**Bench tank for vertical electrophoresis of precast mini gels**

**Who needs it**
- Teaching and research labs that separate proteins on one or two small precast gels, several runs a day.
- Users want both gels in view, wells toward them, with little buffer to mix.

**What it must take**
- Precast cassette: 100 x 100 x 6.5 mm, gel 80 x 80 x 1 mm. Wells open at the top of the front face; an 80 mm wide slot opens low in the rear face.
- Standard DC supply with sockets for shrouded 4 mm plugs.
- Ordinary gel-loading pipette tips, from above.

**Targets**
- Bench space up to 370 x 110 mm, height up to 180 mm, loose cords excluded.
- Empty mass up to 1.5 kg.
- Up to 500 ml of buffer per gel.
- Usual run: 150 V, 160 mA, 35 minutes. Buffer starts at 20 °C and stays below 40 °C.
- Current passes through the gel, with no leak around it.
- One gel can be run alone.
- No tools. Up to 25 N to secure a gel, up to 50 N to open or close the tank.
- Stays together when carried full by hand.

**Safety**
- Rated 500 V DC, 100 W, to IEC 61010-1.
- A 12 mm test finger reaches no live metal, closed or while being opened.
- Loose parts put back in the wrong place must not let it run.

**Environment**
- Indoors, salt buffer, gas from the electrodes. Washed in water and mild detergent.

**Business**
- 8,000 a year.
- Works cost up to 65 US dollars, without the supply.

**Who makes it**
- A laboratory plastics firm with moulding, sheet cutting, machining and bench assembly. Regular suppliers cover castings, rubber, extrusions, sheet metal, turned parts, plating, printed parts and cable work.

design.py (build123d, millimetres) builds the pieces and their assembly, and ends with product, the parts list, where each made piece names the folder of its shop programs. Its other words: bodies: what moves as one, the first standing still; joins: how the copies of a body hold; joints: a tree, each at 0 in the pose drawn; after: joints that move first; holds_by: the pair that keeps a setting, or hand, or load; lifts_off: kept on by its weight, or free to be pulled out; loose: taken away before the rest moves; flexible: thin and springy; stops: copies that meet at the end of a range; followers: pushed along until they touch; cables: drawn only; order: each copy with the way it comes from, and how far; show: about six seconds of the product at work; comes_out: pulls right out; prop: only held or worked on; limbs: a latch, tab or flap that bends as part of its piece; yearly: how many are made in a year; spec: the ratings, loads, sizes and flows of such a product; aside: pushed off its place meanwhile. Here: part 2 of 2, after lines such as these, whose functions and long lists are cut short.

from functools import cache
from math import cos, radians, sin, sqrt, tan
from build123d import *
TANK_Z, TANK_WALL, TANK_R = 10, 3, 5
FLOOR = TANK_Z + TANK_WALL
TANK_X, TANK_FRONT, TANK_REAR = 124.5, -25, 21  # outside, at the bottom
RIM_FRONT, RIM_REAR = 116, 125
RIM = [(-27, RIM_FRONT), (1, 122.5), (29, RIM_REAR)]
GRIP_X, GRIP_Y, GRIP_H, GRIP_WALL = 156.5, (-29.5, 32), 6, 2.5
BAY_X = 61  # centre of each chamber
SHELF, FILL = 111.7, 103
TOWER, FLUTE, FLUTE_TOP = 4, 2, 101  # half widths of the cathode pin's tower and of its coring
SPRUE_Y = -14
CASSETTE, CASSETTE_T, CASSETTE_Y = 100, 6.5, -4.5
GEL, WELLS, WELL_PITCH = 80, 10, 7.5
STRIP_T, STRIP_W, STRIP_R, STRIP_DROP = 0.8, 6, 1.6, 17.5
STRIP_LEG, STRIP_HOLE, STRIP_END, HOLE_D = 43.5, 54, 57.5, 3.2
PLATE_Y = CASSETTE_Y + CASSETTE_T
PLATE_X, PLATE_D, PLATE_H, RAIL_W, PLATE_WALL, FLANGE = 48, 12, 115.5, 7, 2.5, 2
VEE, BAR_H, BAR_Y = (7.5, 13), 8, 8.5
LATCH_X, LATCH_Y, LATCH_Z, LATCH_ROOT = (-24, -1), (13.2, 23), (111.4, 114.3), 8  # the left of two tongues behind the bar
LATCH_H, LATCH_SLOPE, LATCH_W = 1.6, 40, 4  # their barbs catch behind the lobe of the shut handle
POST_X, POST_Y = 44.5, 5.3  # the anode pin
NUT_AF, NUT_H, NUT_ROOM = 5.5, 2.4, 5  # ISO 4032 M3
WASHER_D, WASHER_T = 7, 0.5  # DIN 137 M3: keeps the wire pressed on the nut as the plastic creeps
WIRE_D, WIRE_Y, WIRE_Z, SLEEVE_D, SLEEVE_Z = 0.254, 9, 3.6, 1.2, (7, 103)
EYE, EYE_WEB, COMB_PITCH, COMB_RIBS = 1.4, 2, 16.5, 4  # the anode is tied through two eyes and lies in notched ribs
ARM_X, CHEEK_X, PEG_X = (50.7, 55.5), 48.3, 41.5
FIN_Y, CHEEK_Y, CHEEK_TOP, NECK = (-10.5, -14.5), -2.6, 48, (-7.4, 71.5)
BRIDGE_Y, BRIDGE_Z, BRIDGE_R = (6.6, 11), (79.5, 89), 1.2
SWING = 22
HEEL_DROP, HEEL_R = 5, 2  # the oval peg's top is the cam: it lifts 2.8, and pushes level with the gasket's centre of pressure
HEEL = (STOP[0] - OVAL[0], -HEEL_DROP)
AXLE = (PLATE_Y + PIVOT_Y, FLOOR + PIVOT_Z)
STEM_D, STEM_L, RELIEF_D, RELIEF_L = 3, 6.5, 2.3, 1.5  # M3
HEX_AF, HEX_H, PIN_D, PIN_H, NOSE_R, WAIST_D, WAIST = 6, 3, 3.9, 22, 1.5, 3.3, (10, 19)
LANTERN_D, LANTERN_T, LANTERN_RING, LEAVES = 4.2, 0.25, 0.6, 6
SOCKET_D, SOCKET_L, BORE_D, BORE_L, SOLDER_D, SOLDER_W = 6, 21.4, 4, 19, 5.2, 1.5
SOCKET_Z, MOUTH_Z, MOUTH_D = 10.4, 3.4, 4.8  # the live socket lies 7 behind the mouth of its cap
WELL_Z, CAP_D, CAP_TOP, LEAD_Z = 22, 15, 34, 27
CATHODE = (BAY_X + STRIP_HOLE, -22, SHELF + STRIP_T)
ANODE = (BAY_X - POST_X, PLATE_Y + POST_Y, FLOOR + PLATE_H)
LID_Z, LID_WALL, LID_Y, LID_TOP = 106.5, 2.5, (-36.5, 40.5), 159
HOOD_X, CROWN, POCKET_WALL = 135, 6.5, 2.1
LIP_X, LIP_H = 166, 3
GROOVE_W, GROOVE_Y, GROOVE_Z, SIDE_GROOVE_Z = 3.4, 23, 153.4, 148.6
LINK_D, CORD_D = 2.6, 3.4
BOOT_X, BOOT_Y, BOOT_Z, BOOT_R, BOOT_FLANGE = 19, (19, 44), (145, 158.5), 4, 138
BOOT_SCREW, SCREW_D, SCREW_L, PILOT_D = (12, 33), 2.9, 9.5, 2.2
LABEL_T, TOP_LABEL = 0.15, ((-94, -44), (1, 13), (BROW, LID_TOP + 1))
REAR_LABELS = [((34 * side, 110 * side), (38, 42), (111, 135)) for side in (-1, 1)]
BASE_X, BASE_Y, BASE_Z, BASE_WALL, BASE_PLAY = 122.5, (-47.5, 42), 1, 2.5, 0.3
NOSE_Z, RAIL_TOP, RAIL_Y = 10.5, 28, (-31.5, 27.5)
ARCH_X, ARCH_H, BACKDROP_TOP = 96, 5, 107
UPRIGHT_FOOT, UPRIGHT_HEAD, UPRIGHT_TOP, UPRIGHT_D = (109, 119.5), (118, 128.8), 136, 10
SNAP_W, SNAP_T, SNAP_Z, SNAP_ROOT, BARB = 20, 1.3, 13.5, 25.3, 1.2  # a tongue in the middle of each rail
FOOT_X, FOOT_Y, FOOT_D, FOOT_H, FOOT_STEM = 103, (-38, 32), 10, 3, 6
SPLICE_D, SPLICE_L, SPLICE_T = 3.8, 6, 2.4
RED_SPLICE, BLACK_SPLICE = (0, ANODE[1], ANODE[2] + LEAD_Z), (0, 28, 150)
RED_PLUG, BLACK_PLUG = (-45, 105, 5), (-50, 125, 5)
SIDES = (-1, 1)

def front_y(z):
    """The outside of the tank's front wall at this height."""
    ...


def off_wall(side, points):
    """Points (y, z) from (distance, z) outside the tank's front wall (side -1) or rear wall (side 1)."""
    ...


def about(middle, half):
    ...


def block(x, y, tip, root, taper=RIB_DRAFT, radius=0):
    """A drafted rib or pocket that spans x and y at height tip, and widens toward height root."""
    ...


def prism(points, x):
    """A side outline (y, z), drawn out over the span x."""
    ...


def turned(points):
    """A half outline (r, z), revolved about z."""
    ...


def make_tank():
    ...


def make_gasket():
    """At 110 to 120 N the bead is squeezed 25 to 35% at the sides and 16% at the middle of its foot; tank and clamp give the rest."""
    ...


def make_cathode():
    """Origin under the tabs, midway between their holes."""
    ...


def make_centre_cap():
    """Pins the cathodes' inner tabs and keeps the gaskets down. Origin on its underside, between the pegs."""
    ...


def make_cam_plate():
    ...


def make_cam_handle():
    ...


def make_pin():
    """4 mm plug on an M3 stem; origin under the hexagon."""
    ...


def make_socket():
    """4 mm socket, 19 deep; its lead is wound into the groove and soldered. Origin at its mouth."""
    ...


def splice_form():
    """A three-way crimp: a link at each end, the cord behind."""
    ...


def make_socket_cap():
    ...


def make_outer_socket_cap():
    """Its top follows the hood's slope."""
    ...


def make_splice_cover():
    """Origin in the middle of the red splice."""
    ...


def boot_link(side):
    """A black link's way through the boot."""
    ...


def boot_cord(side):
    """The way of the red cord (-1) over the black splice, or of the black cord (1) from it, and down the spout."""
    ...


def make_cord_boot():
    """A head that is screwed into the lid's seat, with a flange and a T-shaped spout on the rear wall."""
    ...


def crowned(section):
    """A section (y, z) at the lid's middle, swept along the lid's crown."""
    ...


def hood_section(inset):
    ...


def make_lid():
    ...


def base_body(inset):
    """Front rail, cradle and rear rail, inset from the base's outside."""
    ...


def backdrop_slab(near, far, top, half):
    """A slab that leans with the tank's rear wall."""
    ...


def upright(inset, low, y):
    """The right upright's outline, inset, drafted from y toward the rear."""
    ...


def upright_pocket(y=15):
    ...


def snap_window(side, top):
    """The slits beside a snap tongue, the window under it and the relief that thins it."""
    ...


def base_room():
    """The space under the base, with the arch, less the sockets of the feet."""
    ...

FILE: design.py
@cache
def make_base():
    barb = [(BASE_PLAY + 0.5, SNAP_Z - BARB - BASE_PLAY - 0.5), (-BARB, SNAP_Z), (BASE_PLAY + 0.5, SNAP_Z + 4)]
    key = [(front_y(z) + out, z) for out, z in ((-1, TANK_Z - 1), (1.3, TANK_Z - 1), (1.3, RAIL_TOP - 7), (-1, RAIL_TOP - 4))]
    with BuildPart() as post:
        add(upright(0, TANK_Z + 2, 15))
        add(backdrop_slab(0, UPRIGHT_D, UPRIGHT_TOP + 5, 150), mode=Mode.INTERSECT)
        back = max(post.faces(), key=lambda face: face.normal_at().Y)
        fillet([e for e in back.edges() if e.center().Z > RAIL_TOP], 2)
    with BuildPart() as base:
        add([base_body(0), post.part, post.part.mirror(Plane.YZ)])
        with BuildSketch(Plane.XZ):
            Polygon((-UPRIGHT_FOOT[0] - 2, RAIL_TOP - 1), (UPRIGHT_FOOT[0] + 2, RAIL_TOP - 1), (UPRIGHT_HEAD[0], BACKDROP_TOP), (-UPRIGHT_HEAD[0], BACKDROP_TOP), align=None)
        add(extrude(amount=-BASE_Y[1], mode=Mode.PRIVATE) & backdrop_slab(0, BASE_WALL, UPRIGHT_TOP, 150))
        add([base_room(), upright_pocket(), upright_pocket().mirror(Plane.YZ)], mode=Mode.SUBTRACT)
        for side in SIDES:
            add(snap_window(side, SNAP_Z - BARB - 1), mode=Mode.SUBTRACT)
            add(prism(off_wall(side, barb), about(0, SNAP_W / 2 - 0.2)))
        with Locations((0, SPRUE_Y, TANK_Z)):  # drain, which clears the tank's sprue scar
            Hole(4, BASE_WALL + 1)
        for side in SIDES:  # keys in the tank's flutes
            add(prism(key, about(side * CATHODE[0], 5)) & block(about(side * CATHODE[0], FLUTE + 0.3), (-40, 0), RAIL_TOP - 4, TANK_Z - 1))
    return base.part


# Bought parts
def make_cassette():
    with BuildPart() as cassette:
        Box(CASSETTE, CASSETTE_T, CASSETTE, align=(Align.CENTER, Align.MIN, Align.MIN))
        with Locations((0, 0, CASSETTE)):
            Box(GEL, CASSETTE_T / 2 + 0.5, 14, align=(Align.CENTER, Align.MIN, Align.MAX), mode=Mode.SUBTRACT)  # short front plate
        with Locations((0, CASSETTE_T / 2, CASSETTE - 14)), GridLocations(WELL_PITCH, 1, WELLS, 1):
            Box(5, 1, 8, align=(Align.CENTER, Align.CENTER, Align.MAX), mode=Mode.SUBTRACT)
        with Locations((0, CASSETTE_T, VEE[1] + 2)):
            Box(GEL, CASSETTE_T - 1, 2.5, mode=Mode.SUBTRACT)  # the gel's foot opens to the rear bath
    return cassette.part


def make_lantern():
    (low, high), end = (WAIST[0] + 0.1, WAIST[1] - 0.3), WAIST_D / 2
    with BuildPart() as lantern:
        with BuildSketch(Plane.XZ):
            with BuildLine():
                for t in (0, LANTERN_T):
                    ThreePointArc((end + t, low + LANTERN_RING), (LANTERN_D / 2 - LANTERN_T + t, (low + high) / 2), (end + t, high - LANTERN_RING))
                for z, step in ((low, LANTERN_RING), (high, -LANTERN_RING)):
                    Polyline((end, z + step), (end, z), (end + LANTERN_T, z), (end + LANTERN_T, z + step))
            make_face()
        revolve(axis=Axis.Z)
        with Locations((0, 0, (low + high) / 2)), PolarLocations(end + 0.4, LEAVES):
            Box(1.4, 1, high - low - 2 * LANTERN_RING - 0.1, mode=Mode.SUBTRACT)
    return lantern.part


def make_anode(side):
    """Looped between washer and nut, down the rail's channel, across the foot, and tied round the web between the other rail's eyes."""
    x, z, run = POST_X, PLATE_H - PLATE_WALL - WASHER_T - WIRE_D / 2, PLATE_X - RAIL_W + PLATE_WALL + 1
    near, far, over = RAIL_W - PLATE_X + WIRE_D, 1 - run - WIRE_D / 2, WIRE_Z + EYE_WEB + WIRE_D
    route = [(x + 1.9, POST_Y - 1.9, z), (x - 1.9, POST_Y - 1.9, z), (x - 1.9, POST_Y + 2, z), (x + 2.8, POST_Y + 2, z), (x + 2.8, POST_Y + 2, z - 8),
             (run, WIRE_Y, SLEEVE_Z[1] + 0.6), (run, WIRE_Y, WIRE_Z), *((u, WIRE_Y, w) for u, w in ((far, WIRE_Z), (far, over), (near, over), (near, WIRE_Z + 0.2)))]
    with BuildPart() as wire:
        with BuildLine() as path:
            Polyline([(side * u, v, w) for u, v, w in route])
        with BuildSketch(Plane(path.line @ 0, z_dir=path.line % 0)):
            Circle(WIRE_D / 2)
        sweep(path=path.wire(), transition=Transition.RIGHT)
    return wire.part


def make_tube(outside, inside, low, high):
    return turned([(inside / 2, low), (outside / 2, low), (outside / 2, high), (inside / 2, high)])


def make_nut():
    with BuildPart() as nut:
        with BuildSketch():
            RegularPolygon(NUT_AF / 2, 6, major_radius=False)
            Circle(STEM_D / 2, mode=Mode.SUBTRACT)
        extrude(amount=NUT_H)
    return nut.part


def make_splice():
    with BuildPart() as splice:
        add(splice_form())
        Cylinder(0.8, SPLICE_L, rotation=(0, 90, 0), mode=Mode.SUBTRACT)
        Cylinder(0.7, SPLICE_T, rotation=(-90, 0, 0), align=(Align.CENTER, Align.CENTER, Align.MIN), mode=Mode.SUBTRACT)
    return splice.part


def make_screw():
    r = SCREW_D / 2
    return turned([(0, -SCREW_L), (0.3, -SCREW_L), (r, 2.3 - SCREW_L), (r, 0), (2.75, 0), (2.75, 1.4), (1.8, 2.4), (0, 2.4)])


def make_foot():
    r = FOOT_STEM / 2 + 0.1
    return turned([(0, 0), (FOOT_D / 2 - 0.8, 0), (FOOT_D / 2, FOOT_H), (r, FOOT_H), (r, FOOT_H + 3), (r + 0.2, FOOT_H + 3), (r - 0.4, FOOT_H + 6), (0, FOOT_H + 6)])


def make_plug():
    """4 mm plug in a retracting shroud; origin where the cord enters."""
    return turned([(0, 0), (3, 0), (4, 14), (5, 14), (5, 36), (4, 36), (4, 56), (2, 56), (2, 57), (0, 57)])


def make_label(x, y, z):
    """A film on the hood, within these spans."""
    with BuildSketch() as film:
        add(hood_section(-LABEL_T))
        add(hood_section(0), mode=Mode.SUBTRACT)
        with Locations((y[0], z[0])):
            Rectangle(y[1] - y[0], z[1] - z[0] + CROWN, align=(Align.MIN, Align.MIN), mode=Mode.INTERSECT)
    return crowned(film.sketch) & block(x, (-50, 50), *z, taper=0)


if __name__ == "__main__":
    bays = [Pos(side * BAY_X, 0, 0) for side in SIDES]
    plates = [bay * Pos(0, PLATE_Y, FLOOR) for bay in bays]
    cathode_pins, anode_pins = ([Pos(side * x, y, z) for side in SIDES] for x, y, z in (CATHODE, ANODE))
    pins = cathode_pins + anode_pins
    cassette, lantern, nut, foot, plug = make_cassette(), make_lantern(), make_nut(), make_foot(), make_plug()
    insert, sleeve, splice = make_tube(4, STEM_D, -4, 0), make_tube(SLEEVE_D, WIRE_D, *SLEEVE_Z), make_splice()
    washer, screw = make_tube(WASHER_D, HOLE_D, 0, WASHER_T), make_screw()
    assembly = Compound(children=[
        Pos() * make_base(),  # Base
        *[Pos(side * FOOT_X, y, 0) * foot for side in SIDES for y in FOOT_Y],  # Foot
        Pos() * make_tank(),  # Tank
        *[bay * make_gasket() for bay in bays],  # Gasket
        *[bay * Pos(0, CATHODE[1], SHELF) * make_cathode() for bay in bays],  # Cathode
        *[pin * Pos(0, 0, -STRIP_T) * insert for pin in cathode_pins],  # Insert
        Pos(0, *CATHODE[1:]) * make_centre_cap(),  # Centre cap
        *[pin * make_pin() for pin in pins],  # Pin
        *[pin * lantern for pin in pins],  # Lantern spring
        *[plate * make_cam_plate() for plate in plates],  # Cam plate
        *[bay * Pos(0, *AXLE) * make_cam_handle() for bay in bays],  # Cam handle
        *[pin * Pos(0, 0, -PLATE_WALL - WASHER_T) * washer for pin in anode_pins],  # Wave washer
        *[pin * Pos(0, 0, -PLATE_WALL - WASHER_T - WIRE_D - NUT_H) * nut for pin in anode_pins],  # Nut
        plates[0] * make_anode(1),  # Left anode wire
        plates[1] * make_anode(-1),  # Right anode wire
        *[plate * Pos(-side * (PLATE_X - RAIL_W + PLATE_WALL + 1), WIRE_Y) * sleeve for plate, side in zip(plates, SIDES)],  # Wire sleeve
        *[bay * Pos(0, CASSETTE_Y, FLOOR) * cassette for bay in bays],  # Gel cassette
        Pos() * make_lid(),  # Lid
        *[pin * Pos(0, 0, SOCKET_Z) * make_socket() for pin in pins],  # Socket
        *[pin * make_outer_socket_cap() for pin in cathode_pins],  # Outer socket cap
        *[pin * Rot(0, 0, 90 * side) * make_socket_cap() for pin, side in zip(anode_pins, SIDES)],  # Socket cap
        Pos(RED_SPLICE) * make_splice_cover(),  # Splice cover
        Pos() * make_cord_boot(),  # Cord boot
        *[Pos(side * BOOT_SCREW[0], BOOT_SCREW[1], BOOT_Z[0] - POCKET_WALL) * Rot(180, 0, 0) * screw for side in SIDES],  # Boot screw
        Pos() * make_label(*TOP_LABEL),  # Label
        Pos() * make_label(*REAR_LABELS[0]),  # Type label
        Pos() * make_label(*REAR_LABELS[1]),  # Rating label
        *[Pos(at) * splice for at in (RED_SPLICE, BLACK_SPLICE)],  # Splice
        Pos(RED_PLUG) * Rot(0, -90, 0) * plug,  # Red plug-1
        Pos(BLACK_PLUG) * Rot(0, -90, 0) * plug,  # Black plug-1
    ])


def link(colour, *points):
    return {"d": LINK_D, "finish": colour, "through": [["lid", at, way] for at, way in points]}


def black_link(side):
    x, y, z = CATHODE
    return link("black rubber", ((side * x, y + SOLDER_D / 2, z + LEAD_Z), (0, 1, 0)), ((side * x, y + 9, z + LEAD_Z + 0.3), (0, 1, 0.3)),
                ((side * x, 9, SIDE_GROOVE_Z + 1.6), (0, 1, 0.1)), ((side * x, GROOVE_Y - 3, SIDE_GROOVE_Z + 1.7), (0, 1, 0)),
                ((side * (x - 3), GROOVE_Y, SIDE_GROOVE_Z + 2), (-side, 0, 0)), *((at, (-side, 0, 0)) for at in boot_link(side)))


def red_link(side):
    x, y, z = ANODE
    return link("red rubber", ((side * (x - SOLDER_D / 2), y, z + LEAD_Z), (-side, 0, 0)), ((side * SPLICE_L / 2, *RED_SPLICE[1:]), (-side, 0, 0)))


def cord(colour, side, start, plug):
    *inside, (x, y, z), tail = boot_cord(side)
    return {"d": CORD_D, "finish": colour, "through": [
        *(["lid", at, (0, 1, 0)] for at in start + inside), ["lid", (x, y, z - 3), (0, 0, -1)], ["lid", tail, (0, 0, -1)],
        ["base", (35 + 4 * x, 75, CORD_D / 2), (1, 1, 0)], ["base", (45 + 4 * x, plug[1] + 15, CORD_D / 2), (-1, 1, 0)], ["base", plug, (-1, 0, 0)]]}


def unit(first, second, how):
    """Two copies that are made into one before they are fitted; the unit goes by the second's name."""
    return {"group": f"{second} unit", "steps": [{"put": [first]}, {"put": [second], **how}]}


CLAMPS = (("left", 1, -BAY_X), ("right", 2, BAY_X))
ENDS = (("west", -1), ("east", 1))
LID_LIFT, LIFT_OUT, TANK_LIFT = 125, 115, 125
LABELS = ["Label-1", "Type label-1", "Rating label-1"]
LANTERNS = [f"Lantern spring-{n}" for n in (1, 2, 3, 4)]
SQUEEZE = [["Gasket-1", "Gel cassette-1"], ["Cam handle-1", "Tank-1"], ["Cam plate-1", "Cam handle-1"]]
THUMB, CASSETTE_TOP = (-BAY_X, AXLE[0] + BRIDGE_Y[0], AXLE[1] + BRIDGE_Z[1] + 4), (-BAY_X, PLATE_Y - 1, FLOOR + CASSETTE - 4)
FLEX_Z, SNAP_FLEX, LATCH_FLEX, SPREAD = NECK[1] - 1.5, SNAP_ROOT - 0.5, -LATCH_X[0] - 0.5, PLATE_X - PEG_X + 0.3
STROKE = HEEL[0] * (1 - cos(radians(SWING))) + HEEL_DROP * sin(radians(SWING))
SNAPS = (("front snap", -1, TANK_FRONT), ("rear snap", 1, TANK_REAR))
CAPS = ["Outer socket cap-1", "Outer socket cap-2", "Socket cap-1", "Socket cap-2"]
MOULDED_OVER = [*((piece, f"Socket-{n}") for n, piece in enumerate(CAPS, 1)), ("Splice cover-1", "Splice-1"), ("Cord boot-1", "Splice-2")]
UP, OPENED, THREADED = (0, 0, 1), {"in_place": "opened"}, {"in_place": "threaded"}

product = {
    "name": "Side-by-side mini gel tank",
    "yearly": 8000,
    "pieces": {
        "Base": {"folder": "base", "material": "ABS", "finish": "white plastic"},
        "Tank": {"folder": "tank", "material": "acrylic", "finish": "clear"},
        "Gasket": {"folder": "gasket", "material": "silicone", "finish": "dark grey rubber"},
        "Cathode": {"folder": "cathode", "material": "stainless steel 316", "finish": "stainless steel"},
        "Centre cap": {"folder": "centre_cap", "material": "acrylic", "finish": "clear"},
        "Pin": {"folder": "pin", "material": "brass C360", "finish": "gold"},
        "Cam plate": {"folder": "cam_plate", "material": "PC", "finish": "black plastic"},
        "Cam handle": {"folder": "cam_handle", "material": "PC", "finish": "#5c6168 plastic"},
        "Lid": {"folder": "lid", "material": "PC", "finish": "#1e2129 smoked plastic"},
        "Socket": {"folder": "socket", "material": "brass C360", "finish": "gold"},
        "Socket cap": {"folder": "socket_cap", "material": "TPU", "finish": "black plastic"},
        "Outer socket cap": {"folder": "outer_socket_cap", "material": "TPU", "finish": "black plastic"},
        "Splice cover": {"folder": "splice_cover", "material": "PVC", "finish": "#c0283c plastic"},
        "Cord boot": {"folder": "cord_boot", "material": "PVC", "finish": "black plastic"},
        "Foot": {"bought": "push-in rubber bumper 10 x 3, stem 6", "material": "rubber", "finish": "light grey rubber"},
        "Insert": {"bought": "INSERT M3x4"},
        "Boot screw": {"bought": "TAPPING 2.9x9.5", "material": "stainless steel 316", "finish": "stainless steel"},
        "Wave washer": {"bought": "DIN137 M3", "material": "stainless steel 316", "finish": "stainless steel"},
        "Nut": {"bought": "ISO4032 M3", "material": "stainless steel 316", "finish": "stainless steel"},
        "Lantern spring": {"bought": "lantern contact spring for a 4 mm plug", "material": "phosphor bronze", "finish": "gold", "flexible": True},
        "Left anode wire": {"bought": "platinum wire 0.254", "material": "platinum", "finish": "silver", "flexible": True},
        "Right anode wire": {"bought": "platinum wire 0.254", "material": "platinum", "finish": "silver", "flexible": True},
        "Wire sleeve": {"bought": "PTFE shrink sleeve 1.2", "material": "PTFE", "finish": "white plastic", "flexible": True},
        "Gel cassette": {"bought": "precast gel cassette 100 x 100", "material": "SAN", "finish": "clear", "prop": True},
        **{name: {"bought": f"self-adhesive label {size}", "material": "PET", "finish": "white plastic", "flexible": True}
           for name, size in (("Label", "50 x 12"), ("Type label", "76 x 24"), ("Rating label", "76 x 24"))},
        "Splice": {"bought": "three-way crimp splice 1.5 mm2", "material": "copper", "finish": "tin"},
        "Red plug": {"bought": "shrouded 4 mm plug 600 V", "finish": "red plastic", "grams": 9},
        "Black plug": {"bought": "shrouded 4 mm plug 600 V", "finish": "black plastic", "grams": 9},
    },
    "bodies": {
        "base": ["Base-1"],
        "tank": ["Tank-1", "Centre cap-1", *(f"{piece}-{n}" for piece in ("Gasket", "Cathode", "Insert", "Pin", "Lantern spring") for n in (1, 2))],
        **{f"{side} plate": [f"Cam plate-{n}", f"Pin-{n + 2}", f"Lantern spring-{n + 2}", f"Wave washer-{n}", f"Nut-{n}", f"Wire sleeve-{n}", f"{side.title()} anode wire-1"] for side, n, x in CLAMPS},
        **{f"{side} handle": [f"Cam handle-{n}"] for side, n, x in CLAMPS},
        **{f"{side} cassette": [f"Gel cassette-{n}"] for side, n, x in CLAMPS},
        "lid": ["Lid-1", "Boot screw-1", "Boot screw-2", *LABELS, *(piece for pair in MOULDED_OVER for piece in pair)],
    },
    "joins": [
        *([f"Foot-{n}", "Base-1", "press"] for n in (1, 2, 3, 4)),
        *([f"Gasket-{n}", "Tank-1", "clamp"] for n in (1, 2)),
        *([f"Insert-{n}", "Tank-1", "press"] for n in (1, 2)),  # knurled, and set hot so that the acrylic doesn't crack
        *([f"Lantern spring-{n}", f"Pin-{n}", "crimp"] for n in (1, 2, 3, 4)),  # rolled shut in the pin's waist, where it has room to lengthen
        *([f"{side.title()} anode wire-1", f"Pin-{n + 2}", "tie"] for side, n, x in CLAMPS),  # looped round the stem and clamped between washer and nut
        *([f"{side.title()} anode wire-1", f"Cam plate-{n}", "tie"] for side, n, x in CLAMPS),  # its end is twisted round the span
        *([f"Wire sleeve-{n}", f"{side.title()} anode wire-1", "crimp"] for side, n, x in CLAMPS),  # shrunk on before the wire is laid in the plate
        *([*pair, "overmould"] for pair in MOULDED_OVER),
        *([piece, "Lid-1", "snap"] for piece in CAPS),
        *([piece, "Lid-1", "glue"] for piece in ("Splice cover-1", *LABELS)),
        ["Centre cap-1", "Tank-1", "glue"],
    ],
    "joints": [
        {"name": "tank", "type": "slide", "on": "base", "moves": "tank", "at": (0, 0, TANK_Z), "axis": UP, "range": [0, TANK_LIFT], "comes_out": True, "holds_by": ["Base-1", "Tank-1"]},
        {"name": "lid", "type": "slide", "on": "tank", "moves": "lid", "at": (0, 0, RIM_FRONT), "axis": UP, "range": [0, LID_LIFT], "loose": True, "holds_by": ["Lantern spring-1", "Socket-1"]},
        *(joint for side, n, x in CLAMPS for joint in (
            # The clamp only stands on the chamber's floor; with its cam open it also lifts straight out
            {"name": f"{side} squeeze", "type": "slide", "on": "tank", "moves": f"{side} plate", "at": (x, PLATE_Y, FLOOR), "axis": (0, 1, 0), "range": [0, STROKE + 0.1], "lifts_off": True},
            # The latches hold the shut handle against what the gasket gives back when the cams are wet
            {"name": f"{side} cam", "type": "hinge", "on": f"{side} plate", "moves": f"{side} handle", "at": (x, *AXLE), "axis": (-1, 0, 0), "range": [0, SWING], "after": {"lid": LID_LIFT}, "holds_by": [f"Cam plate-{n}", f"Cam handle-{n}"]},
            # The cassette stands on the tank's floor; it goes back with the plate because the gasket pushes it
            {"name": f"{side} cassette", "type": "slide", "on": f"{side} plate", "moves": f"{side} cassette", "at": (x, CASSETTE_Y, FLOOR), "axis": UP, "range": [0, LIFT_OUT], "loose": True, "after": {"lid": LID_LIFT, f"{side} cam": SWING}})),
    ],
    "stops": [{"joint": f"{side} cam", "at": at, "between": [piece, f"Cam plate-{n}"]} for side, n, x in CLAMPS for at, piece in ((0, f"Cam handle-{n}"), (SWING, f"{side} west arm"))],
    # The gasket pushes the plate back for 1.3; the rest of its stroke is the cassette's play
    "followers": [{"joint": f"{side} squeeze", "between": [f"{side} west arm", "Tank-1"], "toward": 1} for side, n, x in CLAMPS]
                 + [{"joint": f"{side} {end} latch", "between": [f"{side} {end} latch", f"Cam handle-{n}"], "toward": 1} for side, n, x in CLAMPS for end, u in ENDS]
                 + [{"joint": name, "between": [name, "Tank-1"], "toward": 1} for name, side, y in SNAPS],
    "limbs": [
        *({"name": name, "of": "Base-1", "box": [(-SNAP_W / 2 - 0.8, y + 1.5 * side - 3, TANK_Z + 1), (SNAP_W / 2 + 0.8, y + 1.5 * side + 3, SNAP_FLEX)],
           "at": (0, *off_wall(side, [(BASE_PLAY + SNAP_T / 2, SNAP_FLEX)])[0]), "axis": (-side, 0, 0), "range": [-6.8, 0]} for name, side, y in SNAPS),
        *({"name": f"{side} {end} latch", "of": f"Cam plate-{n}", "box": [(min(u * LATCH_FLEX, u * 0.5), LATCH_Y[0] - 0.5, LATCH_Z[0] - 1), (max(u * LATCH_FLEX, u * 0.5), LATCH_Y[1] + 1, PLATE_H + 4)],
           "at": (x + u * LATCH_FLEX, PLATE_Y + sum(LATCH_Y) / 2, FLOOR + sum(LATCH_Z) / 2), "axis": (0, u, 0), "range": [-6.8, 0]}
          for side, n, x in CLAMPS for end, u in ENDS),
        *({"name": f"{side} {end} arm", "of": f"Cam handle-{n}", "box": [(min(u * 41, u * 57), -15, -12), (max(u * 41, u * 57), 18, FLEX_Z)],
           "at": (x + u * sum(ARM_X) / 2, AXLE[0] - 10, AXLE[1] + FLEX_Z), "axis": (0, -u, 0), "range": [0, 5.5]}
          for side, n, x in CLAMPS for end, u in ENDS)],
    # The links are soldered to the sockets and crimped in the splices before these are moulded over, and lie in the lid's grooves
    "cables": [*map(black_link, SIDES), *map(red_link, SIDES),
               cord("red rubber", -1, [(0, RED_SPLICE[1] + SPLICE_T, RED_SPLICE[2])], RED_PLUG), cord("black rubber", 1, [], BLACK_PLUG)],
    "order": [
        {"put": ["Base-1"]},
        {"put": [f"Foot-{n}" for n in (1, 2, 3, 4)], "from": (0, 0, -1), "travel": 10},
        {"group": "tank", "steps": [
            {"put": ["Tank-1"]},
            {"put": ["Insert-1", "Insert-2"], "from": UP, "travel": 20},
            {"put": ["Gasket-1", "Gasket-2"], "from": UP, "travel": LIFT_OUT},
            {"put": ["Cathode-1", "Cathode-2"], "from": UP, "travel": 35},
            *(step for n in (1, 2) for step in (unit(f"Pin-{n}", f"Lantern spring-{n}", OPENED), {"put": [f"@Lantern spring-{n} unit"], "from": UP, "travel": 20})),
            {"put": ["Centre cap-1"], "from": UP, "travel": 30}]},
        {"put": ["@tank"], "from": UP, "travel": 130},
        *(step for side, n, x in CLAMPS for step in (
            {"group": f"{side} plate", "steps": [
                {"put": [f"Cam plate-{n}"]},
                {"put": [f"Wave washer-{n}"], "from": (-x / BAY_X, 0, 0), "travel": 10},
                {"put": [f"Nut-{n}"], "from": (-x / BAY_X, 0, 0), "travel": 10},
                unit(f"{side.title()} anode wire-1", f"Wire sleeve-{n}", THREADED),
                {"put": [f"@Wire sleeve-{n} unit"], **THREADED},
                unit(f"Pin-{n + 2}", f"Lantern spring-{n + 2}", OPENED),
                {"put": [f"@Lantern spring-{n + 2} unit"], "from": UP, "travel": 15}]},
            {"group": f"{side} clamp", "steps": [
                {"put": [f"Cam handle-{n}"]},
                {"put": [f"@{side} plate"], "from": (0, -1, 0), "travel": 30,
                 "aside": {f"{side} west arm": (-SPREAD, 0, 0), f"{side} east arm": (SPREAD, 0, 0), **{f"{side} {end} latch": (0, 0, -LATCH_H) for end, u in ENDS}}}]},
            {"put": [f"@{side} clamp"], "from": UP, "travel": 140})),
        # The cams are opened for the cassettes and then shut
        {"put": ["Gel cassette-1", "Gel cassette-2"], "from": UP, "travel": 125},
        {"group": "lid", "steps": [
            {"put": ["Lid-1"]},
            *(step for piece, metal in MOULDED_OVER for step in (unit(metal, piece, {"from": UP, "travel": 30}), {"put": [f"@{piece} unit"], "from": UP, "travel": 45})),
            {"put": ["Boot screw-1", "Boot screw-2"], "from": (0, 0, -1), "travel": 45},
            {"put": LABELS[:1], "from": UP, "travel": 15},
            {"put": LABELS[1:], "from": (0, 1, 0), "travel": 15}]},
        {"put": ["@lid"], "from": UP, "travel": LID_LIFT},
        {"put": ["Red plug-1", "Black plug-1"], "from": UP, "travel": 20},
    ],
    "spec": {
        "size": [2 * LIP_X, None, ANODE[2] + CAP_TOP],
        "volts": 500, "watts": 100, "range_c": [15, 40], "meets": ["water"],
        "wetted": ["Tank-1", "Gasket-1", "Cathode-1", "Cam plate-1", "Cam handle-1", "Left anode wire-1", "Wire sleeve-1"],
        "mates": [["Pin-1", "4 mm plug"], ["Socket-1", "4 mm socket"]],
        "work": [{"drive": "left cam", "by": "finger", "out": "left squeeze", "travel": round(STROKE, 1), "newtons": 120}],
        "acts": [
            {"act": "lift lid off", "joint": "lid", "from": 0, "to": LID_LIFT, "grip": "Lid-1", "at": (LIP_X - 4, 0, LID_Z), "hold": "Tank-1", "by": LANTERNS,
             "curve": [[0, 33], [1, 29], [4, 29], [6, 2], [LID_LIFT, 2]], "source": "worked"},
            {"act": "open cam", "joint": "left cam", "from": 0, "to": SWING, "grip": "Cam handle-1", "at": THUMB, "hold": "Tank-1", "by": SQUEEZE,
             "curve": [[0, 1], [2.5, 11], [3.5, 3], [5, 0], [6, -1], [12, 0], [SWING, 0]], "source": "worked"},
            {"act": "lift cassette out", "joint": "left cassette", "from": 0, "to": LIFT_OUT, "grip": "Gel cassette-1", "at": CASSETTE_TOP, "hold": "Tank-1", "by": [],
             "curve": [[0, 0.7], [LIFT_OUT, 0.7]], "source": "worked"},
            {"act": "lift clamp out", "mate": "gel chamber", "grip": "Cam handle-1", "at": THUMB, "by": [], "curve": [[0, 0.4], [LIFT_OUT, 0.4]], "source": "worked"},
            {"act": "lift tank from base", "joint": "tank", "from": 0, "to": TANK_LIFT, "grip": "Tank-1", "at": (GRIP_X - 2, 0, RIM[1][1] - GRIP_H), "hold": "Base-1", "by": [["Base-1", "Tank-1"]],
             "curve": [[0, 8], [0.9, 42], [1.3, 13], [2.8, 4], [6, 8], [TANK_LIFT, 8]], "source": "worked"},
            {"act": "seat tank in base", "joint": "tank", "from": TANK_LIFT, "to": 0, "grip": "Tank-1", "at": (GRIP_X - 10, *RIM[1]), "hold": "Base-1", "by": [["Base-1", "Tank-1"]],
             "curve": [[TANK_LIFT, -8], [6, -8], [2.8, 6], [1.3, 0], [0.9, -18], [0, -8]], "source": "worked"},
            {"act": "lower clamp in", "mate": "gel chamber", "grip": "Cam handle-1", "at": THUMB, "by": [], "curve": [[LIFT_OUT, -0.4], [0, -0.4]], "source": "worked"},
            {"act": "lower cassette in", "joint": "left cassette", "from": LIFT_OUT, "to": 0, "grip": "Gel cassette-1", "at": CASSETTE_TOP, "hold": "Tank-1", "by": [],
             "curve": [[LIFT_OUT, -0.7], [0, -0.7]], "source": "worked"},
            {"act": "close cam", "joint": "left cam", "from": SWING, "to": 0, "grip": "Cam handle-1", "at": THUMB, "hold": "Tank-1", "by": SQUEEZE,
             "curve": [[SWING, 0], [13, 0], [7, 7], [3.2, 16.5], [2.5, 11], [1.5, 7.5], [0, 12]], "source": "worked"},
            {"act": "press lid on", "joint": "lid", "from": LID_LIFT, "to": 0, "grip": "Lid-1", "at": (35, ANODE[1], LID_TOP - 0.4), "hold": "Tank-1", "by": LANTERNS,
             "curve": [[LID_LIFT, -2], [6, -2], [4.5, 33], [3.5, 25], [0, 25]], "source": "worked"},
            {"act": "plug lead into supply", "mate": "4 mm socket", "grip": "Red plug-1", "at": (RED_PLUG[0] - 25, *RED_PLUG[1:]), "by": ["bought plug's contact and shroud springs"],
             "curve": [[0, 1], [8, 4], [12, 12], [19, 10]], "source": "worked"},
        ],
    },
    "show": [{"move": {"lid": LID_LIFT}, "seconds": 1}, {"move": {"left cam": SWING, "right cam": SWING}, "seconds": 1},
             {"move": {"left cassette": 35, "right cassette": 35}, "seconds": 1}, {"move": {"left cassette": 0, "right cassette": 0}, "seconds": 1},
             {"move": {"left cam": 0, "right cam": 0}, "seconds": 1}, {"move": {"lid": 0}, "seconds": 1}],
}
